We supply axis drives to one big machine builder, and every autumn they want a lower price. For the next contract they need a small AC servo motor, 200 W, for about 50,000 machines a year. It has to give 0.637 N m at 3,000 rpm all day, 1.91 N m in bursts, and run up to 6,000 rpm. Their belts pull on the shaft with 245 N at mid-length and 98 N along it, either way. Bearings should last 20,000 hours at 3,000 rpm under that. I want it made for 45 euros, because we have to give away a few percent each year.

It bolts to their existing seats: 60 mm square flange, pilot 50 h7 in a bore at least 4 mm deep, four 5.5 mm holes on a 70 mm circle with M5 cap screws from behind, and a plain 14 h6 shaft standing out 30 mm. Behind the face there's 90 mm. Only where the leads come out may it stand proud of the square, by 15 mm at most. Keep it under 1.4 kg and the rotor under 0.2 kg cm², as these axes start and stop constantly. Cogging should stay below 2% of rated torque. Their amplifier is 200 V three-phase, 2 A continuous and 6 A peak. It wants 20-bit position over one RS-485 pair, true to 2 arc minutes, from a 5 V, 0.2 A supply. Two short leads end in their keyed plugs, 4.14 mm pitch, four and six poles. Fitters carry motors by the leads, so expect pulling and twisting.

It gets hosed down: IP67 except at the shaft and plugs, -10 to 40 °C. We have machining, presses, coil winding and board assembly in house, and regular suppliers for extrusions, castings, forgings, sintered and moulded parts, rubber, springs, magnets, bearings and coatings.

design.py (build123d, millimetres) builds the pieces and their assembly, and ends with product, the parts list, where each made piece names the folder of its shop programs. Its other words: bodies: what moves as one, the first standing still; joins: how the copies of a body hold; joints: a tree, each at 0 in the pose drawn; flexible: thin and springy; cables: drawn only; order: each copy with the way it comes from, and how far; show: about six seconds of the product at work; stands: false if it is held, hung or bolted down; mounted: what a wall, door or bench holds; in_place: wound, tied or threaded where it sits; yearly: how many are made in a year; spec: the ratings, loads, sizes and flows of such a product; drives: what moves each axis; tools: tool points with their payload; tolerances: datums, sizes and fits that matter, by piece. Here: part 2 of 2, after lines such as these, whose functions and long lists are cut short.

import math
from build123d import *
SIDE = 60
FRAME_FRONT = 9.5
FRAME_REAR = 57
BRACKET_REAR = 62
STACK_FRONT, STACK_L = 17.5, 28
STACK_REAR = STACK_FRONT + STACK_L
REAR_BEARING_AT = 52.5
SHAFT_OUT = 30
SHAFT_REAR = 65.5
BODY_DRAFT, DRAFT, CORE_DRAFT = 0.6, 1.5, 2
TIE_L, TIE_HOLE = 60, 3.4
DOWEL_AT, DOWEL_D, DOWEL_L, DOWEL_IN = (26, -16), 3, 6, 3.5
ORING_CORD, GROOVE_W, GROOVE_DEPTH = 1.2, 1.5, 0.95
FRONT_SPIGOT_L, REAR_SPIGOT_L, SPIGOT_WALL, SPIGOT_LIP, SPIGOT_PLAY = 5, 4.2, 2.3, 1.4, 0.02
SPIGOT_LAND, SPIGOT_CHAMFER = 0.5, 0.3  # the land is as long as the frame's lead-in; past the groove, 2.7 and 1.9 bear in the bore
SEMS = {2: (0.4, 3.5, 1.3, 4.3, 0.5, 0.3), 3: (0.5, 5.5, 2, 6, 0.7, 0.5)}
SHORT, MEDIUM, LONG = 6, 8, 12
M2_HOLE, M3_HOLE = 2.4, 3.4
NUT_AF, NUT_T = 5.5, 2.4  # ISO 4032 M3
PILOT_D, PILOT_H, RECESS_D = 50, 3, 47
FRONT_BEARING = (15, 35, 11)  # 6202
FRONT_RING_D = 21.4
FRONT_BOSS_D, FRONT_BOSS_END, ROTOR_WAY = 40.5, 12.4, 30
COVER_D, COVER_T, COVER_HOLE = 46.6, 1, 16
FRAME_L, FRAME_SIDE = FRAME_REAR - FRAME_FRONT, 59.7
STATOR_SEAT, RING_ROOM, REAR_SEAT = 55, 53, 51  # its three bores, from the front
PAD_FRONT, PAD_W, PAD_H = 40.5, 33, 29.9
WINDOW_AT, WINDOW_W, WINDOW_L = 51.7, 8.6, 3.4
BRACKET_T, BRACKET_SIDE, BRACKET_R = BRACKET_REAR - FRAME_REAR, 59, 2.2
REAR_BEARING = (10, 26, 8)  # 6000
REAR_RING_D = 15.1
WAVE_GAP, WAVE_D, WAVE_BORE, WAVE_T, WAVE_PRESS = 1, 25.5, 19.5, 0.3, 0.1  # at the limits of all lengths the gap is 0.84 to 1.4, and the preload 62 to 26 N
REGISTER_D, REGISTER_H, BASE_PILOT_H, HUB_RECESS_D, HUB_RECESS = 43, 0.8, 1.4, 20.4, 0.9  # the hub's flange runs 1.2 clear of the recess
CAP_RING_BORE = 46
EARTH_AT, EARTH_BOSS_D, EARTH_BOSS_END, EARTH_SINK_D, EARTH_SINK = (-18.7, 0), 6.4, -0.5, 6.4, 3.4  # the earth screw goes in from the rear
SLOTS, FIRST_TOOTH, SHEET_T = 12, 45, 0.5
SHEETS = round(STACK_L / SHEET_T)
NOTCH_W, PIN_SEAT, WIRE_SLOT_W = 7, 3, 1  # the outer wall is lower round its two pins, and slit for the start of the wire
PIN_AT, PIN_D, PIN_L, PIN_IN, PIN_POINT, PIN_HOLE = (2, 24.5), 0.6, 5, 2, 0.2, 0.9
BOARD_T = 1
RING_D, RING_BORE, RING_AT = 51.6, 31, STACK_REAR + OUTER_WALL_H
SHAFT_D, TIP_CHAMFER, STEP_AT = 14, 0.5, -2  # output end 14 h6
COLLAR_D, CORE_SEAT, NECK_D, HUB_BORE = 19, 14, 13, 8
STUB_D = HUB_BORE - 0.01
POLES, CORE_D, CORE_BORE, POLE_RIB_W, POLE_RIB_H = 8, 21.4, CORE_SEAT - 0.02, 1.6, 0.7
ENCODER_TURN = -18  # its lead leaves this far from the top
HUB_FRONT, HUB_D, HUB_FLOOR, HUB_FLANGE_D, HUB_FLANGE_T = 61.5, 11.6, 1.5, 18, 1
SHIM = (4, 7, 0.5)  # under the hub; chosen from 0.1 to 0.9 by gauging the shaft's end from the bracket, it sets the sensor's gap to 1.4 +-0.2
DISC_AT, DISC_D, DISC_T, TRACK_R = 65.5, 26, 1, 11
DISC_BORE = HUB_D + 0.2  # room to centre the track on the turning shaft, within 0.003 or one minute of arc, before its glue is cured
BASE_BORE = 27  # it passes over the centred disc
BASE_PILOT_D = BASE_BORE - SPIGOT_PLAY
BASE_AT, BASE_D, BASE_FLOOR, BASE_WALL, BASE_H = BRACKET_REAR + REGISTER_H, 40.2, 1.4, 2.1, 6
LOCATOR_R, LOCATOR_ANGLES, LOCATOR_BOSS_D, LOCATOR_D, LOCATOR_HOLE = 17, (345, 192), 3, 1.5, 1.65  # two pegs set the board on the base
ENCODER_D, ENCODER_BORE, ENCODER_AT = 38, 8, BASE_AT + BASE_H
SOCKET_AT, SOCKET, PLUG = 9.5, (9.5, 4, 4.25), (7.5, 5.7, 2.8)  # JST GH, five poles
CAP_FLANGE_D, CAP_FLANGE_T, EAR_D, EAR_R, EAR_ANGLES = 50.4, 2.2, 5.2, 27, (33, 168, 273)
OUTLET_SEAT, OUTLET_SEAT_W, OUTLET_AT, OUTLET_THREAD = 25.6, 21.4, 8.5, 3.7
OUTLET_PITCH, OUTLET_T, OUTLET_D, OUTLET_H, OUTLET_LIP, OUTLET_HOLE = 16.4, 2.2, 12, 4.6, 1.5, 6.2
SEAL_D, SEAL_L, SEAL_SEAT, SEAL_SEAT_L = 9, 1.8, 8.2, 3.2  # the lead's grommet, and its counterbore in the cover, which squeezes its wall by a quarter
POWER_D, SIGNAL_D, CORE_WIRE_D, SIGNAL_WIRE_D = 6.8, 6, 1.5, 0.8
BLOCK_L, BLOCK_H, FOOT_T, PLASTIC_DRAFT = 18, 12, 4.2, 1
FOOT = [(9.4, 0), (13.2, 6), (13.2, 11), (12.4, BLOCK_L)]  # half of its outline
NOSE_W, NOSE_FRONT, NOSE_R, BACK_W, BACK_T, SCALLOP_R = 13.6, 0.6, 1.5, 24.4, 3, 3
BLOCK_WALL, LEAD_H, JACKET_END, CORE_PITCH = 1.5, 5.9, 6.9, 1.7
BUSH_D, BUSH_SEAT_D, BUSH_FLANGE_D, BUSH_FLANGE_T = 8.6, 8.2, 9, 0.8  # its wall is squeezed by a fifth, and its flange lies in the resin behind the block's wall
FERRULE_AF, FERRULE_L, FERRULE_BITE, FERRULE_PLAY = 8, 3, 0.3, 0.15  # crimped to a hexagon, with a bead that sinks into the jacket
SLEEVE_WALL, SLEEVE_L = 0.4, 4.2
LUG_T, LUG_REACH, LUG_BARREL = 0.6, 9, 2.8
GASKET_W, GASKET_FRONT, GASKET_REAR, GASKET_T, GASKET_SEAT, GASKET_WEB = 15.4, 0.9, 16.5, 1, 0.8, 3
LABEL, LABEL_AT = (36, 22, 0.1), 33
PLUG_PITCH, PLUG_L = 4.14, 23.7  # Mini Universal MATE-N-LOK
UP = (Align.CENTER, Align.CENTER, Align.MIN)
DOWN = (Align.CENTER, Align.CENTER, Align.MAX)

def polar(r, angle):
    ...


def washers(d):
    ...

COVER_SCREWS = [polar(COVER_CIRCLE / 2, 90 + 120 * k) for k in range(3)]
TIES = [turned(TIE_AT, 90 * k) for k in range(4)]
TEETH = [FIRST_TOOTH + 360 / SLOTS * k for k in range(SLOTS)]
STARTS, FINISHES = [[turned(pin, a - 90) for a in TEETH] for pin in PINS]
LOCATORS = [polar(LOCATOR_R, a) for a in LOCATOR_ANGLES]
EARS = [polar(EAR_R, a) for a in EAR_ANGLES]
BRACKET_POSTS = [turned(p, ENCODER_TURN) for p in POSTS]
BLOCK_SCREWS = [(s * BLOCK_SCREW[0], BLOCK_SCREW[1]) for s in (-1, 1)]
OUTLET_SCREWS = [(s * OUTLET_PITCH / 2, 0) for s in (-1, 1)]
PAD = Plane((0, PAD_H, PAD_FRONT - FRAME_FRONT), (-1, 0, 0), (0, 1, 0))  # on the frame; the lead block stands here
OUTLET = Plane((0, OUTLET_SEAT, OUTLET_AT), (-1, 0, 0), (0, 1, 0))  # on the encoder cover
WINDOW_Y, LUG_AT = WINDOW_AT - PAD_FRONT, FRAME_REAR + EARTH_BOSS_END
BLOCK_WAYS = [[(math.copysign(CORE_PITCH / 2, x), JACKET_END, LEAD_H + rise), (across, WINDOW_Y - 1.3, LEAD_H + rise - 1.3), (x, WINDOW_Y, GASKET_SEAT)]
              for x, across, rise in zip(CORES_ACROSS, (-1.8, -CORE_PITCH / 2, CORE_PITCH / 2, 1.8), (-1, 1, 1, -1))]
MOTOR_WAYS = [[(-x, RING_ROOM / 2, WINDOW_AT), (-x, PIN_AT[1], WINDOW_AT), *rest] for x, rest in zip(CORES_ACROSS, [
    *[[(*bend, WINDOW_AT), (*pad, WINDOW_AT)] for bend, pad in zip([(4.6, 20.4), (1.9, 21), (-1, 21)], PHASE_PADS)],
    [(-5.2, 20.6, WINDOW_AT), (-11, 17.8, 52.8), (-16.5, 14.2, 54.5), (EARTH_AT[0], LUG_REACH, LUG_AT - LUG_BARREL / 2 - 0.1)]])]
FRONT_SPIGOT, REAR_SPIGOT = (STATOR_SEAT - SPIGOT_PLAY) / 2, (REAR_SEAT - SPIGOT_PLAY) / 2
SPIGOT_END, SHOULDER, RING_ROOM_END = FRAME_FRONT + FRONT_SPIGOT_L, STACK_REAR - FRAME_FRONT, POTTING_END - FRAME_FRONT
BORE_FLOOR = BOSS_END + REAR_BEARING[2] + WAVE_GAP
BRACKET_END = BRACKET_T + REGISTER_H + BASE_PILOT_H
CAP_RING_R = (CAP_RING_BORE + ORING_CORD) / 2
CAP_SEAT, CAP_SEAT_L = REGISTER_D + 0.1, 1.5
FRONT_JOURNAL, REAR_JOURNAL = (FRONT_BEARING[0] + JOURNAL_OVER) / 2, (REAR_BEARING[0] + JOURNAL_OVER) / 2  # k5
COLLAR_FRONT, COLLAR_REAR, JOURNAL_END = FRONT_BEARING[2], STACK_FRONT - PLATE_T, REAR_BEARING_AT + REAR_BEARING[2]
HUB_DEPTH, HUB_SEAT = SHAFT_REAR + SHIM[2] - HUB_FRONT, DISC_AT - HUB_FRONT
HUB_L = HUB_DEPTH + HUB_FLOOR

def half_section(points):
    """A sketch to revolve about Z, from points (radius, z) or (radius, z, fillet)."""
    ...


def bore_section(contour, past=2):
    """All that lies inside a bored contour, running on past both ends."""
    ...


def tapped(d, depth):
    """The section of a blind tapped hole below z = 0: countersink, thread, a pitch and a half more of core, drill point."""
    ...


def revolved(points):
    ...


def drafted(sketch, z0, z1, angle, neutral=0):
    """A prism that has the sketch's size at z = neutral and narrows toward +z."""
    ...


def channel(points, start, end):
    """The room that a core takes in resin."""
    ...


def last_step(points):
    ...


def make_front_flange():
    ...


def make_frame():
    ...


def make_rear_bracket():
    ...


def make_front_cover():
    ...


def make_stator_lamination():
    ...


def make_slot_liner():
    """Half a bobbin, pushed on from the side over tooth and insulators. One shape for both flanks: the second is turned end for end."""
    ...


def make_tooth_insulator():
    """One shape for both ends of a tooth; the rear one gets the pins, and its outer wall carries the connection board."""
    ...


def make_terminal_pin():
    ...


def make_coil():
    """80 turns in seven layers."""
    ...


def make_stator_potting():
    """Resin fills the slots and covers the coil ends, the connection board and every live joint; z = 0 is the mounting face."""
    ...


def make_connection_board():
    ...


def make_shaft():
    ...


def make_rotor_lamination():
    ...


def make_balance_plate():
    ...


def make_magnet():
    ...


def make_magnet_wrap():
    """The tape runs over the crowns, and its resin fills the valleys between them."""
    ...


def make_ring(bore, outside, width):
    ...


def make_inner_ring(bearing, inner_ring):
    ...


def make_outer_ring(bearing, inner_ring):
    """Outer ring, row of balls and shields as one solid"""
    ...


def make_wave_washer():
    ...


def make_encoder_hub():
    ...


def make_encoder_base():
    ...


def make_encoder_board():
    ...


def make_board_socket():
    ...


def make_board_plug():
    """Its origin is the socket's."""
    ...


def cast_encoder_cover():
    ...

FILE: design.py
def make_encoder_cover():
    with BuildPart() as cover:
        add(cast_encoder_cover())
        split(bisect_by=Plane.XY, keep=Keep.TOP)
        split(bisect_by=OUTLET, keep=Keep.BOTTOM)
        revolve(half_section([(0, 0), (CAP_SEAT / 2 + 0.3, 0), (CAP_SEAT / 2, 0.3), (CAP_SEAT / 2, CAP_SEAT_L), (0, CAP_SEAT_L)]), Axis.Z, mode=Mode.SUBTRACT)
        with Locations(*EARS):
            Hole(M2_HOLE / 2, depth=CAP_FLANGE_T + 0.5)
        with Locations(OUTLET):
            CounterBoreHole(OUTLET_HOLE / 2, SEAL_SEAT / 2, SEAL_SEAT_L, 7)
            CounterSinkHole(SEAL_SEAT / 2, SEAL_SEAT / 2 + 0.1, 1, 90)
            with Locations(*OUTLET_SCREWS):
                add(revolved(tapped(2, OUTLET_THREAD)), mode=Mode.SUBTRACT)
    return cover.part


def make_encoder_outlet():
    """Its hexagonal pocket holds the lead's ferrule against twist, its lip against pull, and the cover's seat against push."""
    depth, way = OUTLET_H - OUTLET_LIP, OUTLET_HOLE / 2
    with BuildPart() as outlet:
        with BuildSketch():
            Circle(OUTLET_D / 2)
            with Locations(*OUTLET_SCREWS):
                Circle(EAR_D / 2 - 0.1)
            Polygon((OUTLET_PITCH / 2 + 1, 2.2), (2.2, 5.5), (-2.2, 5.5), (-OUTLET_PITCH / 2 - 1, 2.2), (-OUTLET_PITCH / 2 - 1, -2.2), (-2.2, -5.5), (2.2, -5.5), (OUTLET_PITCH / 2 + 1, -2.2), align=None)
        extrude(amount=OUTLET_T)
        with Locations((0, 0, OUTLET_T)):
            Cone(OUTLET_D / 2 - 0.1, OUTLET_D / 2 - 0.2, OUTLET_H - OUTLET_T, align=UP)
        fillet(outlet.faces().sort_by(Axis.Z)[-1].edges(), 0.8)
        with BuildSketch():
            RegularPolygon(FERRULE_AF / 2 + FERRULE_PLAY, 6, major_radius=False)
        extrude(amount=depth, taper=PLASTIC_DRAFT, mode=Mode.SUBTRACT)
        revolve(bore_section([(way, depth), (way, OUTLET_H - 0.4), (way + 0.4, OUTLET_H)]), Axis.Z, mode=Mode.SUBTRACT)
        with Locations(*OUTLET_SCREWS):
            Hole(M2_HOLE / 2, depth=OUTLET_T + 0.1)
    return outlet.part


def make_ferrule(jacket):
    bead = jacket / 2 - FERRULE_BITE
    with BuildPart() as ferrule:
        with BuildSketch():
            RegularPolygon(FERRULE_AF / 2, 6, major_radius=False)
        extrude(amount=FERRULE_L)
        revolve(bore_section([(jacket / 2, 0), (jacket / 2, 0.5), (bead, 1), (bead, FERRULE_L - 1), (jacket / 2, FERRULE_L - 0.5), (jacket / 2, FERRULE_L)]), Axis.Z, mode=Mode.SUBTRACT)
    return ferrule.part


BLOCK_ROOM = (NOSE_W - 2 * BLOCK_WALL, NOSE_FRONT + BLOCK_WALL, BLOCK_L - BACK_T - 0.4)  # width, front and rear
BUSH_SEAT = [(BUSH_SEAT_D / 2 + 0.05, -1), (BUSH_SEAT_D / 2, BLOCK_ROOM[1] + 0.5)]
BUSH_FLANGE_AT = BLOCK_ROOM[1] + 0.1
LEAD_AXIS = Plane((0, 0, LEAD_H), (1, 0, 0), (0, 1, 0))


def block_room():
    width, front, rear = BLOCK_ROOM
    with BuildSketch() as outline:
        with Locations((0, (front + rear) / 2)):
            RectangleRounded(width, rear - front, 0.6)
    with BuildPart() as room:
        add(drafted(outline.sketch, 0, BLOCK_H - BLOCK_WALL, PLASTIC_DRAFT))
        fillet(room.faces().sort_by(Axis.Z)[-1].edges(), 0.35)
    return room.part


def make_lead_block():
    with BuildSketch() as foot:
        Polygon(*FOOT, *[(-x, y) for x, y in FOOT[::-1]], align=None)
        fillet(foot.vertices(), 1.5)
    with BuildSketch() as hood:
        with Locations((0, NOSE_FRONT)):
            Rectangle(NOSE_W, BLOCK_L - NOSE_FRONT - 1, align=(Align.CENTER, Align.MIN))
        with Locations((0, BLOCK_L - 0.2)):
            Rectangle(BACK_W, BACK_T, align=(Align.CENTER, Align.MAX))
        scallops = [v for v in hood.vertices() if abs(v.X) < NOSE_W / 2 + 0.01 and v.Y > BLOCK_L / 2]
        fillet([v for v in hood.vertices() if v not in scallops], NOSE_R - 0.1)
        fillet([v for v in hood.vertices() if abs(v.X) < NOSE_W / 2 + 0.01 and v.Y > BLOCK_L / 2], SCALLOP_R)
    with BuildPart() as block:
        add(drafted(hood.sketch, 0, BLOCK_H, PLASTIC_DRAFT))
        fillet(block.faces().sort_by(Axis.Z)[-1].edges(), NOSE_R - 0.6)
        add(drafted(foot.sketch, 0, FOOT_T, PLASTIC_DRAFT))
        add(block_room(), mode=Mode.SUBTRACT)
        with BuildSketch():
            with Locations((0, (GASKET_FRONT + GASKET_REAR) / 2)):
                RectangleRounded(GASKET_W + 0.4, GASKET_REAR - GASKET_FRONT + 0.4, 1.2)
        extrude(amount=GASKET_SEAT, mode=Mode.SUBTRACT)
        with Locations(LEAD_AXIS):
            add(revolved([(0, BUSH_SEAT[0][1]), *BUSH_SEAT, (0, BUSH_SEAT[-1][1])]), mode=Mode.SUBTRACT)
        with Locations(*BLOCK_SCREWS):
            Cone(M2_HOLE / 2 + 0.05, M2_HOLE / 2, FOOT_T, align=UP, mode=Mode.SUBTRACT)
    return block.part


def make_power_lead_grommet():
    """It goes in from inside the block; z runs along the lead, from the block's front edge."""
    flange, rear = BUSH_FLANGE_D / 2, BUSH_FLANGE_AT + BUSH_FLANGE_T
    with BuildPart() as grommet:
        revolve(half_section([(POWER_D / 2, NOSE_FRONT), (BUSH_D / 2, NOSE_FRONT), (BUSH_D / 2, BUSH_FLANGE_AT), (flange, BUSH_FLANGE_AT), (flange, rear), (POWER_D / 2, rear)]), Axis.Z)
    return grommet.part


def make_lead_potting():
    """Resin fills the block round ferrule, jacket and cores: it takes pull, push and twist, and shuts the lead against water."""
    with BuildPart() as potting:
        add(block_room())
        split(bisect_by=Plane.XY.offset(GASKET_SEAT), keep=Keep.TOP)
        with Locations(LEAD_AXIS):
            Cylinder(POWER_D / 2, JACKET_END, align=UP, mode=Mode.SUBTRACT)
            Cylinder(BUSH_FLANGE_D / 2, BUSH_FLANGE_AT + BUSH_FLANGE_T, align=UP, mode=Mode.SUBTRACT)
        with BuildSketch(LEAD_AXIS.offset(BUSH_FLANGE_AT + BUSH_FLANGE_T)):
            RegularPolygon(FERRULE_AF / 2, 6, major_radius=False)
        extrude(amount=FERRULE_L, mode=Mode.SUBTRACT)
        for points in BLOCK_WAYS:
            add(channel(points, (0, 1, 0), (0, 0, -1)), mode=Mode.SUBTRACT)
    return potting.part


def make_lead_gasket():
    with BuildPart() as gasket:
        with BuildSketch():
            with Locations((0, (GASKET_FRONT + GASKET_REAR) / 2)):
                RectangleRounded(GASKET_W, GASKET_REAR - GASKET_FRONT, 1)
                RectangleRounded(GASKET_W - 2 * GASKET_WEB, GASKET_REAR - GASKET_FRONT - 2 * GASKET_WEB, 1, mode=Mode.SUBTRACT)
        extrude(amount=GASKET_T)
    return gasket.part


def make_rating_label():
    with BuildPart() as label:
        with BuildSketch():
            RectangleRounded(*LABEL[:2], 1.5)
        extrude(amount=LABEL[2])
    return label.part


def make_window_sleeve():
    """Sleeving round the four cores, flattened in the frame's window."""
    with BuildPart() as sleeve:
        with BuildSketch():
            SlotOverall(WINDOW_W + 0.1, WINDOW_L + 0.1)
            SlotOverall(WINDOW_W - 2 * SLEEVE_WALL, WINDOW_L - 2 * SLEEVE_WALL, mode=Mode.SUBTRACT)
        extrude(amount=SLEEVE_L)
    return sleeve.part


def make_earth_terminal():
    with BuildPart() as terminal:
        with BuildSketch():
            Circle(2.75)
            Rectangle(LUG_REACH - 1, 2.2, align=(Align.MIN, Align.CENTER))
            Circle(1.6, mode=Mode.SUBTRACT)
        extrude(amount=LUG_T)
        with Locations(Plane((LUG_REACH, 0, LUG_BARREL / 2 + 0.1), z_dir=(1, 0, 0))):
            Cylinder(LUG_BARREL / 2, 4.5, align=DOWN)
            Cylinder(CORE_WIRE_D / 2, 4.5, align=DOWN, mode=Mode.SUBTRACT)
    return terminal.part


def make_earth_nut():
    with BuildPart() as nut:
        with BuildSketch():
            RegularPolygon(NUT_AF / 2, 6, major_radius=False)
        extrude(amount=NUT_T)
        Hole(1.5)  # M3
    return nut.part


def make_plug(columns):
    """Two rows of contacts; the lead comes in at y = 0."""
    width, height = columns * PLUG_PITCH + 1.5, 2 * PLUG_PITCH + 1.5
    with BuildPart() as plug:
        with Locations((0, PLUG_L / 4)):
            Box(width, PLUG_L / 2, height, align=UP)
        with BuildSketch(Plane.XZ.offset(-PLUG_L / 2)):
            with Locations((0, height / 2)), GridLocations(PLUG_PITCH, PLUG_PITCH, columns, 2):
                RectangleRounded(3.6, 3.6, 0.8)
                Circle(1.2, mode=Mode.SUBTRACT)
            with Locations((-width / 2 + 0.6, height / 2 + PLUG_PITCH / 2)):
                Rectangle(1, 1)  # key
        extrude(amount=-PLUG_L / 2)
        with BuildSketch(Plane.YZ):
            Polygon((2, height + 1.8), (8, height + 1.8), (8, height), (10, height), (10, height + 1.8), (17, height + 1.8), (17, height + 0.8), (19, height + 2.8), (2, height + 2.8), align=None)  # latch
        extrude(amount=1.8, both=True)
    return plug.part


def make_screw(d, length):
    """Pan head screw with its captive spring washer and plain washer; z = 0 bears on the work."""
    pitch, head, head_h, washer, spring_t, plain_t = SEMS[d]
    seat = spring_t + plain_t
    with BuildPart() as screw:
        with Locations((0, 0, seat)):
            Cylinder(head / 2, head_h, align=UP)
        fillet(screw.faces().sort_by(Axis.Z)[-1].edges(), 0.6 * head_h)
        revolve(half_section([(0, seat - length), (d / 2 - 0.6 * pitch, seat - length), (d / 2, seat - length + 0.6 * pitch), (d / 2, 0), (washer / 2, 0), (washer / 2, plain_t),
                              (washer / 2 - 0.15, plain_t), (washer / 2 - 0.15, seat), (0, seat)]), Axis.Z)
        for plane in (Plane.XZ, Plane.YZ):
            with BuildSketch(plane):
                Polygon((-0.33 * head, seat + head_h), (-0.12 * head, seat + 0.1), (0.12 * head, seat + 0.1), (0.33 * head, seat + head_h), align=None)
            extrude(amount=0.075 * head, both=True, mode=Mode.SUBTRACT)
    return screw.part


def make_tie_bolt():
    return make_screw(3, TIE_L)


def make_dowel():
    with BuildPart() as dowel:
        Cylinder(DOWEL_D / 2, DOWEL_L, align=UP)
        chamfer(dowel.edges().filter_by(GeomType.CIRCLE), 0.2)
    return dowel.part


def make_o_ring(bore):
    with BuildPart() as ring:
        Torus((bore + ORING_CORD) / 2, ORING_CORD / 2)
    return ring.part


# Places: the motor's own z runs along its axis to the rear, and its y points up
MOTOR = Plane((0, 0, SIDE / 2), (-1, 0, 0), (0, 1, 0)).location
FLIP = Rot(0, 180, 0)
STACK_MIDDLE = STACK_FRONT + STACK_L / 2
FRONT_RING_BORE, REAR_RING_BORE = STATOR_SEAT - 2, REAR_SEAT - 2


def at(z, point=(0, 0), turn=0):
    return MOTOR * Location((*point, z), (0, 0, turn))


BLOCK = at(FRAME_FRONT) * PAD.location
CAP = at(BRACKET_REAR, turn=ENCODER_TURN)
SPOUT = CAP * OUTLET.location
SOCKET_PLACE = at(ENCODER_AT + BOARD_T, turn=ENCODER_TURN) * Pos(0, SOCKET_AT)
EARTH = at(LUG_AT, EARTH_AT, -90) * FLIP
LABEL_PLACE = at(FRAME_FRONT) * Pos(FRAME_SIDE / 2) * Rot(0, 90 - BODY_DRAFT, 0) * Pos(FRAME_FRONT - LABEL_AT)
POWER_PLUG, SIGNAL_PLUG = Pos(-6, 122, 0), Pos(-22, 140, 0)

if __name__ == "__main__":
    stator_lamination, rotor_lamination, liner, insulator, coil = make_stator_lamination(), make_rotor_lamination(), make_slot_liner(), make_tooth_insulator(), make_coil()
    magnet, balance_plate, dowel, tie_bolt, pin = make_magnet(), make_balance_plate(), make_dowel(), make_tie_bolt(), make_terminal_pin()
    m2_short, m2_medium, m2_long, m3_medium = make_screw(2, SHORT), make_screw(2, MEDIUM), make_screw(2, LONG), make_screw(3, MEDIUM)
    assembly = Compound(children=[
        at(0) * make_front_flange(),  # Front flange-1
        at(FRAME_FRONT) * make_frame(),  # Frame-1
        at(FRAME_REAR) * make_rear_bracket(),  # Rear bracket-1
        at(0) * FLIP * make_front_cover(),  # Front cover-1
        *[at(-COVER_T, p, 20) * FLIP * m2_short for p in COVER_SCREWS],  # Cover screw
        *[at(BRACKET_REAR, p) * tie_bolt for p in TIES],  # Tie bolt
        *[at(z, DOWEL_AT) * dowel for z in (FRAME_FRONT + DOWEL_IN - DOWEL_L, FRAME_REAR - DOWEL_IN)],  # Dowel
        at(FRAME_FRONT + SPIGOT_LAND + GROOVE_W / 2) * make_o_ring(FRONT_RING_BORE),  # Front O-ring-1
        at(FRAME_REAR - SPIGOT_LAND - GROOVE_W / 2) * make_o_ring(REAR_RING_BORE),  # Rear O-ring-1
        *[at(STACK_FRONT + k * SHEET_T, turn=a - 90) * stator_lamination for a in TEETH for k in range(SHEETS)],  # Stator lamination
        *[at(STACK_MIDDLE, turn=a - 90) * Rot(0, end, 0) * liner for a in TEETH for end in (0, 180)],  # Slot liner
        *[at(STACK_MIDDLE, turn=a - 90) * Rot(0, end, 0) * Pos(0, 0, STACK_L / 2) * insulator for a in TEETH for end in (180, 0)],  # Tooth insulator
        *[at(STACK_MIDDLE, turn=a - 90) * coil for a in TEETH],  # Stator coil
        *[at(STACK_REAR + PIN_SEAT - PIN_IN, p) * pin for ends in zip(STARTS, FINISHES) for p in ends],  # Terminal pin
        at(0) * make_stator_potting(),  # Stator potting-1
        at(RING_AT) * make_connection_board(),  # Connection board-1
        at(0) * make_shaft(),  # Shaft-1
        *[at(STACK_FRONT + k * SHEET_T) * rotor_lamination for k in range(SHEETS)],  # Rotor lamination
        *[at(z) * balance_plate for z in (COLLAR_REAR, STACK_REAR)],  # Balance plate
        *[at(STACK_MIDDLE, turn=360 / POLES * k) * magnet for k in range(POLES)],  # Rotor magnet
        at(STACK_FRONT) * make_magnet_wrap(),  # Magnet wrap-1
        at(0) * make_inner_ring(FRONT_BEARING, FRONT_RING_D),  # Front bearing inner ring-1
        at(0) * make_outer_ring(FRONT_BEARING, FRONT_RING_D),  # Front bearing outer ring-1
        at(REAR_BEARING_AT) * make_inner_ring(REAR_BEARING, REAR_RING_D),  # Rear bearing inner ring-1
        at(REAR_BEARING_AT) * make_outer_ring(REAR_BEARING, REAR_RING_D),  # Rear bearing outer ring-1
        at(JOURNAL_END) * make_wave_washer(),  # Wave washer-1
        EARTH * make_earth_terminal(),  # Earth terminal-1
        EARTH * Pos(0, 0, LUG_T) * make_earth_nut(),  # Earth nut-1
        at(BASE_AT - EARTH_SINK, EARTH_AT) * m3_medium,  # Earth screw-1
        at(BASE_AT, turn=ENCODER_TURN) * make_encoder_base(),  # Encoder base-1
        at(SHAFT_REAR) * make_ring(*SHIM),  # Hub shim-1
        at(HUB_FRONT) * make_encoder_hub(),  # Encoder hub-1
        at(DISC_AT) * make_ring(DISC_BORE, DISC_D, DISC_T),  # Encoder disc-1
        at(HUB_FRONT + HUB_L) * m3_medium,  # Hub screw-1
        at(ENCODER_AT, turn=ENCODER_TURN) * make_encoder_board(),  # Encoder board-1
        *[at(ENCODER_AT + BOARD_T, p) * m2_long for p in BRACKET_POSTS],  # Board screw
        SOCKET_PLACE * make_board_socket(),  # Board socket-1
        SOCKET_PLACE * make_board_plug(),  # Board plug-1
        at(BRACKET_REAR - GROOVE_DEPTH + ORING_CORD / 2) * make_o_ring(CAP_RING_BORE),  # Encoder O-ring-1
        CAP * make_encoder_cover(),  # Encoder cover-1
        *[CAP * Pos(*p, CAP_FLANGE_T) * m2_short for p in EARS],  # Cover screw
        SPOUT * Pos(0, 0, -SEAL_SEAT_L) * make_ring(SIGNAL_D, SEAL_D, SEAL_L),  # Encoder lead grommet-1
        SPOUT * make_ferrule(SIGNAL_D),  # Lead ferrule-1
        SPOUT * make_encoder_outlet(),  # Encoder outlet-1
        *[SPOUT * Pos(*p, OUTLET_T) * m2_short for p in OUTLET_SCREWS],  # Cover screw
        BLOCK * Pos(0, WINDOW_Y, 0.3 - SLEEVE_L) * make_window_sleeve(),  # Window sleeve-1
        BLOCK * make_lead_gasket(),  # Lead gasket-1
        BLOCK * make_lead_block(),  # Lead block-1
        BLOCK * LEAD_AXIS.location * make_power_lead_grommet(),  # Power lead grommet-1
        BLOCK * LEAD_AXIS.location * Pos(0, 0, BUSH_FLANGE_AT + BUSH_FLANGE_T) * make_ferrule(POWER_D),  # Power lead ferrule-1
        BLOCK * make_lead_potting(),  # Lead potting-1
        *[BLOCK * Pos(*p, FOOT_T) * m2_medium for p in BLOCK_SCREWS],  # Block screw
        LABEL_PLACE * make_rating_label(),  # Rating label-1
        POWER_PLUG * make_plug(2),  # Power plug-1
        SIGNAL_PLUG * make_plug(3),  # Encoder plug-1
    ])


def copies(name, count, first=1):
    return [f"{name}-{k}" for k in range(first, first + count)]


def made(folder, material, finish, **more):
    return {"folder": folder, "material": material, "finish": finish, **more}


def screw(d, length):
    thread = {"male": True, "d": d, "pitch": SEMS[d][0], "from": [0, 0, 0], "to": [0, 0, washers(d) - length]}
    return {"bought": f"pan head screw M{d}x{length}, cross recess, captive spring and plain washers (JIS B 1188), thread lock", "material": "steel", "finish": "zinc steel", "threads": [thread]}


def spot(place, point=(0, 0, 0)):
    return [round(v, 2) for v in (place * Pos(*point)).position]


def way(place, direction):
    return [round(b - a, 2) for a, b in zip(spot(place), spot(place, direction))]


def run(d, finish, points, start, end):
    """A lead through points on the fixed body, each with its direction."""
    middle = [[b - a for a, b in zip(p, q)] for p, q in zip(points, points[2:])]
    return {"d": d, "finish": finish, "through": [["housing", list(p), [round(v, 3) for v in Vector(*w).normalized()]] for p, w in zip(points, [start, *middle, end])]}


FRONT, REAR, TOP, SPOUT_WAY = [0, -1, 0], [0, 1, 0], [0, 0, 1], way(SPOUT, (0, 0, 1))
STACKS = [copies("Stator lamination", SHEETS, 1 + k * SHEETS) for k in range(SLOTS)]
RESIN = {"bought": "heat-conducting epoxy potting resin, alumina filled, 2.3 g/cm3", "material": "epoxy", "finish": "#a8742c plastic"}
CORE, MAGNETS = copies("Rotor lamination", SHEETS), copies("Rotor magnet", POLES)


def put(names, direction, travel):
    return {"put": names if isinstance(names, list) else [names], "from": direction, "travel": travel}


def put_in_block(name):
    """Up into the lead block from below, then forward along the lead."""
    return {"put": [name], "path": [[0, 3, 0], [0, 0, -14]]}


def segment(k):
    place, liners, insulators = at(0, turn=TEETH[k] - 90), copies("Slot liner", 2, 1 + 2 * k), copies("Tooth insulator", 2, 1 + 2 * k)
    return {"group": f"segment {k + 1}", "steps": [
        {"put": STACKS[k][:1]}, *[put(sheet, REAR, 3) for sheet in STACKS[k][1:]],
        put(insulators[0], FRONT, 6), put(insulators[1], REAR, 6), put(copies("Terminal pin", 2, 1 + 2 * k), REAR, 8),
        put(liners[0], way(place, (1, 0, 0)), 8), put(liners[1], way(place, (-1, 0, 0)), 8),
        {"put": [f"Stator coil-{k + 1}"], "in_place": "wound"}]}


def bonded(sheets):
    """Bonding varnish on the strip bakes a stack into one pack."""
    return [[a, b, "glue"] for a, b in zip(sheets, sheets[1:])]


def segment_joins(k):
    stack, liners, insulators, coil = STACKS[k], copies("Slot liner", 2, 1 + 2 * k), copies("Tooth insulator", 2, 1 + 2 * k), f"Stator coil-{k + 1}"
    return [*bonded(stack),
            *[[piece, "Stator potting-1", "glue"] for piece in (stack[0], coil, *liners, *insulators)],  # the resin wets every sheet
            *[[pin, piece, how] for pin in copies("Terminal pin", 2, 1 + 2 * k) for piece, how in ((insulators[1], "press"), (coil, "solder"), ("Connection board-1", "solder"))]]


LEAD_Z = SIDE / 2 + PAD_H + LEAD_H
POWER_LEAD = [(0, PAD_FRONT + JACKET_END, LEAD_Z), (0, PAD_FRONT, LEAD_Z), (0, 32, 69), (0, 28, 77), (0, 29, 87), (0, 33, 97), (0, 39, 104), (0, 48, 107.5), (0, 60, 107), (0, 74, 102.5), (0, 85, 95),
              (0, 91.5, 84), (0, 91, 73), (-1, 87, 61), (-3, 83, 45), (-5, 84, 27), (-6, 92, 12), (-6, 108, 5), spot(POWER_PLUG, (0, 0, 5))]
SIGNAL_LEAD = [spot(SPOUT, (0, 0, -SEAL_SEAT_L - 0.6)), spot(SPOUT, (0, 0, OUTLET_H)), (-10.5, 70.5, 68), (-9.5, 72, 78), (-8.5, 78, 85), (-7.5, 88, 87), (-7, 98, 83), (-7.5, 105, 73), (-8.5, 107, 60), (-13, 106, 43),
               (-19, 106, 27), (-22, 113, 12), (-22, 128, 5), spot(SIGNAL_PLUG, (0, 0, 5))]
LOOP_R, LOOP_AT = 17.4, 11.2  # the encoder's wires lie once round inside its cover, so that a hand gets at their plug


def core_wire(k, finish):
    """One of the four cores, from the end of the jacket down through the frame's window."""
    points = [*[spot(BLOCK, p) for p in BLOCK_WAYS[k]], *[spot(MOTOR, p) for p in MOTOR_WAYS[k]]]
    return run(CORE_WIRE_D, finish, points, REAR, last_step(points))


def signal_wire(k, finish):
    x, inward, plug_z = (2 - k) * 1.25, way(SOCKET_PLACE, (0, -1, 0)), ENCODER_AT + BOARD_T + 2 - BRACKET_REAR
    r = LOOP_R + 0.72 * x
    loop = [(*polar(r, 82), LOOP_AT - 0.5), *[(*polar(r, a), LOOP_AT) for a in range(65, -240, -30)]]
    points = [(0.7 * x, OUTLET_SEAT - SEAL_SEAT_L + 0.2, OUTLET_AT + 1.6), *loop, (*polar(r, 105), plug_z), (x, SOCKET_AT + 4.2, plug_z)]
    return run(SIGNAL_WIRE_D, finish, [spot(CAP, p) for p in points], inward, inward)


def toleranced(datums, features):
    return {"general": "ISO 2768-mK", "datums": [list(p) for p in datums], "features": features}


def fit(r, z, size, **more):
    return {"at": [r, 0, z], "size": size, **more}


def level(r, z, band):
    return {"at": [r, 0, z], "place": band}


product = {
    "name": "AC servo motor, 60 mm flange, 200 W",
    "yearly": 50000,
    "pieces": {
        "Front flange": made("front_flange", "aluminium A380", "aluminium"),  # face and pilot are bright, and the sides are painted black like the frame
        "Frame": made("frame", "aluminium A380", "black paint"),
        "Rear bracket": made("rear_bracket", "aluminium A380", "black paint"),
        "Encoder cover": made("encoder_cover", "zinc", "black paint"),
        "Front cover": made("front_cover", "steel DC01", "zinc steel"),
        "Stator lamination": made("stator_lamination", "electrical steel M400-50A", "steel"),
        "Slot liner": made("slot_liner", "PET", "white plastic"),
        "Tooth insulator": made("tooth_insulator", "PPS-GF40", "#d9cfb4 plastic"),
        "Connection board": made("connection_board", "FR4", "green plastic"),
        "Shaft": made("shaft", "steel C45", "steel"),
        "Rotor lamination": made("rotor_lamination", "electrical steel M400-50A", "steel"),
        "Balance plate": made("balance_plate", "brass C260", "brass"),
        "Encoder hub": made("encoder_hub", "stainless steel 303", "stainless steel"),
        "Encoder base": made("encoder_base", "zinc", "zinc"),
        "Encoder board": made("encoder_board", "FR4", "green plastic"),
        "Encoder outlet": made("encoder_outlet", "PBT-GF30 V0", "black plastic"),
        "Lead block": made("lead_block", "PBT-GF30 V0", "black plastic"),
        "Lead gasket": made("lead_gasket", "rubber NBR", "black rubber"),
        "Rating label": made("rating_label", "PET", "light grey plastic"),
        # Coils, potting and wrap are bought as wire, resin and tape, and get their shape on the motor
        "Stator coil": {"bought": "enamelled copper winding wire 0.45 mm, 80 turns, 0.67 ohm", "material": "copper", "finish": "copper", "grams": 8.8},
        "Stator potting": {**RESIN, "grams": 27},  # cast under vacuum in a closed mould that sits in the frame's bores
        "Lead potting": {**RESIN, "grams": 2.1},
        "Terminal pin": {"bought": "tinned brass terminal pin 0.6 x 5, pointed, with a knurled foot", "material": "brass", "finish": "tin", "grams": 0.01},
        "Rotor magnet": {"bought": "arc magnet NdFeB N48SH 26.6 x 21.5 x 27.8, 36 degrees, crowned R8, parallel field, nickel plated", "material": "NdFeB", "finish": "nickel", "grams": 3.8},
        "Magnet wrap": {"bought": "resin-bonded glass banding tape 0.2 mm", "material": "glass fibre", "finish": "#d8c070 plastic", "grams": 1.8},
        # C3 clearance is 11 to 25 and 8 to 23 um; the k5 journals take 7 of it in the mean, and 13 and 11 at most
        **dict.fromkeys(("Front bearing inner ring", "Front bearing outer ring"), {"bought": "ball bearing 6202-2Z C3, 15 x 35 x 11", "material": "steel", "finish": "steel"}),
        **dict.fromkeys(("Rear bearing inner ring", "Rear bearing outer ring"), {"bought": "ball bearing 6000-2Z C3, 10 x 26 x 8", "material": "steel", "finish": "steel"}),
        "Wave washer": {"bought": "wave washer 25.5 x 19.5 x 0.3 for a 26 mm bearing, three waves, free height 1.8, 52 N at 1.0", "material": "spring steel", "finish": "blackened steel", "flexible": True},
        "Hub shim": {"bought": "shim washer 4 x 7 x 0.5, from a set of 0.1 to 0.9 in steps of 0.1", "material": "stainless steel", "finish": "stainless steel"},
        "Encoder disc": {"bought": "reflective glass code disc 26 x 11.8 x 1, with a centring ring", "material": "glass", "finish": "chrome", "grams": 1.1},
        "Board socket": {"bought": "socket JST SM05B-GHS-TB, 5 poles, 1 A", "material": "PA6", "finish": "#eee6d0 plastic", "grams": 0.2},
        "Board plug": {"bought": "plug JST GHR-05V-S, 5 poles, keyed and latching, 1 A", "material": "PA6", "finish": "white plastic", "grams": 0.2},
        "Power plug": {"bought": "plug Mini Universal MATE-N-LOK, 4 poles, keyed, 600 V 9.5 A", "material": "PA6", "finish": "white plastic", "grams": 4},
        "Encoder plug": {"bought": "plug Mini Universal MATE-N-LOK, 6 poles, keyed", "material": "PA6", "finish": "white plastic", "grams": 5},
        "Earth terminal": {"bought": "crimp ring terminal M3, 0.5 mm2", "material": "copper", "finish": "tin", "grams": 0.3},
        "Earth nut": {"bought": "ISO4032 M3"},
        "Power lead ferrule": {"bought": "hexagon crimp ferrule 8 x 3 for a 6.8 jacket, strain relief clamp", "material": "brass", "finish": "tin", "grams": 0.6},
        "Lead ferrule": {"bought": "hexagon crimp ferrule 8 x 3 for a 6 jacket, strain relief clamp", "material": "brass", "finish": "tin", "grams": 0.8},
        "Power lead grommet": {"bought": "flanged sealing grommet NBR 6.8 x 8.6 x 2.4, flange 9", "material": "rubber NBR", "finish": "black rubber"},
        "Encoder lead grommet": {"bought": f"sealing grommet NBR {SIGNAL_D} x {SEAL_D} x {SEAL_L}", "material": "rubber NBR", "finish": "black rubber"},
        "Window sleeve": {"bought": "silicone insulating sleeve 6 x 0.45, as a grommet", "material": "silicone", "finish": "white rubber"},

        "Front O-ring": {"bought": f"ORING {FRONT_RING_BORE}x{ORING_CORD}", "material": "rubber NBR"},
        "Rear O-ring": {"bought": f"ORING {REAR_RING_BORE}x{ORING_CORD}", "material": "rubber NBR"},
        "Encoder O-ring": {"bought": f"ORING {CAP_RING_BORE}x{ORING_CORD}", "material": "rubber NBR"},
        "Dowel": {"bought": f"ISO2338 {DOWEL_D}x{DOWEL_L}"},
        "Cover screw": screw(2, SHORT), "Block screw": screw(2, MEDIUM), "Board screw": screw(2, LONG),
        "Hub screw": screw(3, MEDIUM), "Earth screw": screw(3, MEDIUM), "Tie bolt": screw(3, TIE_L),
    },
    "bodies": {"housing": ["Front flange-1"],
               "rotor": ["Shaft-1", *CORE, *MAGNETS, *copies("Balance plate", 2), "Magnet wrap-1", "Front bearing inner ring-1", "Rear bearing inner ring-1", "Hub shim-1", "Encoder hub-1", "Encoder disc-1", "Hub screw-1"]},
    "joins": [
        *[join for k in range(SLOTS) for join in segment_joins(k)],
        *bonded(CORE),
        *[[piece, "Shaft-1", "press"] for piece in [*CORE, *copies("Balance plate", 2), "Front bearing inner ring-1", "Rear bearing inner ring-1"]],
        ["Stator potting-1", "Frame-1", "glue"],  # what carries the torque is the frame's shrink fit, 0.08 tight, on the ring of all twelve segments
        *[[magnet, "Magnet wrap-1", "glue"] for magnet in MAGNETS],  # each is also bonded to all the sheets of the core, between two ribs
        ["Front bearing outer ring-1", "Front flange-1", "glue"],  # retaining compound: no end play under thrust, and no creep in the warm seat
        ["Dowel-1", "Frame-1", "press"], ["Dowel-2", "Frame-1", "press"],
        ["Encoder disc-1", "Encoder hub-1", "glue"], ["Board socket-1", "Encoder board-1", "solder"], ["Board plug-1", "Board socket-1", "snap"],
        ["Power lead grommet-1", "Lead block-1", "press"], ["Window sleeve-1", "Frame-1", "press"], ["Encoder lead grommet-1", "Encoder cover-1", "press"],
        ["Connection board-1", "Stator potting-1", "glue"], ["Lead potting-1", "Lead block-1", "glue"], ["Power lead ferrule-1", "Lead potting-1", "glue"],
        ["Rating label-1", "Frame-1", "glue"],
    ],
    "joints": [{"name": "shaft", "type": "hinge", "on": "housing", "moves": "rotor", "at": spot(MOTOR), "axis": FRONT}],
    "drives": [{"joint": "shaft", "by": ["Stator coil-1", "Rotor magnet-1"], "rated": 0.637, "peak": 1.91, "speed": 36000, "brake": False}],
    "tools": [{"on": "Shaft-1", "at": spot(at(-SHAFT_OUT / 2)), "payload_kg": 25}],
    # Rails, both from the separate amplifier, which also has the fuses, the overload trip and the forced stop that cuts the phases:
    #   U, V, W: 200 V class, 1.5 A rated, 4.6 A peak; power plug, power lead (4 x 0.5 mm2), connection board, terminal pins, four coils a phase, star point
    #   earth: power plug, power lead, ring terminal, drawn against the rear bracket by its own screw and nut
    #   5 V, 0.1 A, and one RS-485 pair: encoder plug, shielded encoder lead, board plug, encoder board with its optical sensor
    # There is no brake and no fan.
    "cables": [
        run(POWER_D, "black rubber", POWER_LEAD, FRONT, REAR),
        *[core_wire(k, f"{colour} plastic") for k, colour in enumerate(("red", "white", "black", "green"))],
        run(SIGNAL_D, "black rubber", SIGNAL_LEAD, SPOUT_WAY, REAR),
        *[signal_wire(k, f"{colour} plastic") for k, colour in enumerate(("red", "black", "blue", "white", "grey"))],
    ],
    "order": [
        *[segment(k) for k in range(SLOTS)],
        {"group": "stator", "steps": [{"put": ["@segment 1"]}, *[put(f"@segment {k + 1}", REAR, 45) for k in range(1, SLOTS)],
                                      put("Connection board-1", REAR, 12)]},  # soldered on the 24 pins and surge-tested here, in the open
        {"group": "lead block", "steps": [{"put": ["Lead block-1"]}, put_in_block("Power lead grommet-1"), put_in_block("Power lead ferrule-1"), {"put": ["Lead potting-1"], "in_place": "poured"}]},
        {"group": "rear bracket", "steps": [{"put": ["Rear bracket-1"]}, put("Rear O-ring-1", FRONT, 10), put("Wave washer-1", FRONT, 14)]},
        {"group": "front flange", "steps": [{"put": ["Front flange-1"]}, put("Front O-ring-1", REAR, 10)]},
        {"group": "rotor core", "steps": [{"put": CORE[:1]}, *[put(sheet, REAR, 3) for sheet in CORE[1:]]]},  # stacked and baked on a mandrel, in a nest that keeps the ribs in line
        {"group": "rotor", "steps": [
            {"put": ["Shaft-1"]}, put("Balance plate-1", REAR, 55), put("@rotor core", REAR, 55),
            *[put(magnet, way(at(0, turn=360 / POLES * k), (1, 0, 0)), 10) for k, magnet in enumerate(MAGNETS)],
            put("Balance plate-2", REAR, 25), {"put": ["Magnet wrap-1"], "in_place": "wound"},
            put(["Front bearing inner ring-1", "Front bearing outer ring-1"], FRONT, 45), put(["Rear bearing inner ring-1", "Rear bearing outer ring-1"], REAR, 18)]},
        {"group": "read head", "steps": [{"put": ["Encoder base-1"]}, put("Encoder board-1", REAR, 6), put("Board socket-1", REAR, 6)]},
        {"group": "encoder cover", "steps": [
            {"put": ["Encoder cover-1"]}, *[put(name, SPOUT_WAY, 12) for name in ("Encoder lead grommet-1", "Lead ferrule-1", "Encoder outlet-1", copies("Cover screw", 2, 7))]]},
        {"put": ["Frame-1"]}, put("@stator", FRONT, 50),  # the frame is at 180 C; the fixture holds it by a tie bolt's hole and the stator by a keyway, with the pads under the window
        put("Window sleeve-1", TOP, 8), put("Lead gasket-1", TOP, 10), put("@lead block", TOP, 15), put(copies("Block screw", 2), TOP, 20),  # the three phases are then soldered from the open rear
        {"put": ["Stator potting-1"], "in_place": "poured"},
        put("Dowel-1", FRONT, 10), put("Dowel-2", REAR, 10), put("@front flange", FRONT, 15),
        put("Earth nut-1", REAR, 10), put("Earth terminal-1", REAR, 10),  # crimped on its core, it lies in the resin's seat: the bracket closes over nothing loose
        put("@rear bracket", REAR, 15), put(copies("Tie bolt", 4), REAR, 65), put("Earth screw-1", REAR, 14),
        put("@rotor", FRONT, 75), put("Front cover-1", FRONT, 35), put(copies("Cover screw", 3), FRONT, 12),
        put("Hub shim-1", REAR, 6), put("Encoder hub-1", REAR, 12), put("Hub screw-1", REAR, 12),
        put("Encoder disc-1", REAR, 10),  # nudged under a camera while the shaft turns, until its track runs true within 0.003; then its glue is cured by UV
        put("@read head", REAR, 12), put(copies("Board screw", 3), REAR, 16),  # at the final test the controller stores the commutation offset and the error that is left
        put("Board plug-1", way(SOCKET_PLACE, (0, 1, 0)), 8), put("Encoder O-ring-1", REAR, 16), put("@encoder cover", REAR, 18), put(copies("Cover screw", 3, 4), REAR, 20),
        put("Rating label-1", [-1, 0, 0], 10),
        put(["Power plug-1", "Encoder plug-1"], TOP, 15),
    ],
    "tolerances": {
        "Shaft": toleranced([(FRONT_JOURNAL, 0, COLLAR_FRONT / 2), (COLLAR_D / 2 - 1, 0, COLLAR_FRONT)], [
            fit(SHAFT_D / 2, -SHAFT_OUT / 2, "h6", position=0.02, ra=0.8), fit(FRONT_JOURNAL, COLLAR_FRONT / 2, [-0.004, 0.004], ra=0.4),
            fit(REAR_JOURNAL, JOURNAL_END - 2, [-0.004, 0.002], position=0.01, ra=0.4), fit(CORE_SEAT / 2, STACK_MIDDLE, "js7", position=0.03), fit(STUB_D / 2, SHAFT_REAR - 2, "h6", position=0.01),
            level(NECK_D / 2 - 0.8, REAR_BEARING_AT, 0.05), level(STUB_D / 2 - 1, SHAFT_REAR, 0.05)]),
        "Front flange": toleranced([(SIDE / 2 - 2, 0, 0), (PILOT_D / 2, 0, -PILOT_H / 2)], [
            fit(PILOT_D / 2, -PILOT_H / 2, "h7"), fit(FRONT_BEARING[1] / 2, COLLAR_FRONT / 2, "H7", position=0.02, ra=0.8), fit(FRONT_SPIGOT, SPIGOT_END - 1.5, "js6", position=0.03),
            fit(FRONT_SPIGOT - GROOVE_DEPTH, FRAME_FRONT + SPIGOT_LAND + GROOVE_W / 2, "js9"),
            level(FRONT_SPIGOT + 1, FRAME_FRONT, 0.03), level(RECESS_D / 2 - 1, 0, 0.02), level(ROTOR_WAY / 2 + 1, FRONT_BEARING[2], 0.05)]),
        "Frame": toleranced([(STATOR_SEAT / 2 + 1, 0, 0), (STATOR_SEAT / 2, 0, SHOULDER / 2)], [
            fit(STATOR_SEAT / 2, SHOULDER / 2, "H6"), fit(REAR_SEAT / 2, FRAME_L - 2, "H7", position=0.02, ra=1.6),
            level(REAR_SEAT / 2 + 2, FRAME_L, 0.04), level(RING_ROOM / 2 + 0.5, SHOULDER, 0.05)]),
        "Rear bracket": toleranced([(REAR_SPIGOT + 2, 0, 0), (REAR_SPIGOT, 0, 1 - REAR_SPIGOT_L)], [
            fit(REAR_SPIGOT, 1 - REAR_SPIGOT_L, "js6"), fit(REAR_BEARING[1] / 2, 0, "H7", position=0.02, ra=0.8), fit(REAR_SPIGOT - GROOVE_DEPTH, -SPIGOT_LAND - GROOVE_W / 2, "js9"),
            fit(BASE_PILOT_D / 2, BRACKET_END - 0.8, "js7", position=0.03),
            level(WAVE_D / 2 - 1, BORE_FLOOR, 0.04), level(REGISTER_D / 2 - 2, BRACKET_T + REGISTER_H, 0.05), level(CAP_FLANGE_D / 2, BRACKET_T, 0.03), level(CAP_RING_R, BRACKET_T - GROOVE_DEPTH, 0.03)]),
        "Encoder hub": toleranced([(HUB_BORE / 2 - 1, 0, HUB_DEPTH), (HUB_BORE / 2, 0, HUB_DEPTH / 2)], [
            fit(HUB_BORE / 2, HUB_DEPTH / 2, "H7"), fit(HUB_D / 2, HUB_SEAT + DISC_T / 2, "h8", position=0.03), level(HUB_FLANGE_D / 2 - 1, HUB_SEAT, 0.02)]),
        "Encoder base": toleranced([(BASE_BORE / 2 + 2, 0, 0), (BASE_BORE / 2, 0, BASE_FLOOR / 2)], [
            fit(BASE_BORE / 2, BASE_FLOOR / 2, "H7"), level(ENCODER_D / 2 - 0.4, BASE_H, 0.05),
            *[{"at": [x + LOCATOR_D / 2, y, BASE_H + BOARD_T / 2], "position": 0.12} for x, y in LOCATORS]]),
    },
    "show": [{"move": {"shaft": 90}, "seconds": 1}, {"move": {"shaft": -180}, "seconds": 1}, {"move": {"shaft": 1440}, "seconds": 3, "steady": True}, {"move": {"shaft": 1080}, "seconds": 1}],
    "stands": False,
    "mounted": ["Front flange-1"],
    "spec": {"grams": 1200, "volts": 200, "watts": 200, "ip": 67, "rpm": 6000, "celsius": [-10, 40], "mates": [["Front flange-1", "PCD 70"]],
             "loads": [{"on": "Shaft-1", "newtons": 245, "way": [0, 0, -1], "at": spot(at(-SHAFT_OUT / 2))},
                       *[{"on": "Shaft-1", "newtons": 98, "way": thrust, "at": spot(at(-SHAFT_OUT))} for thrust in (REAR, FRONT)], {"joint": "shaft", "newton_metres": 1.91}]},
}
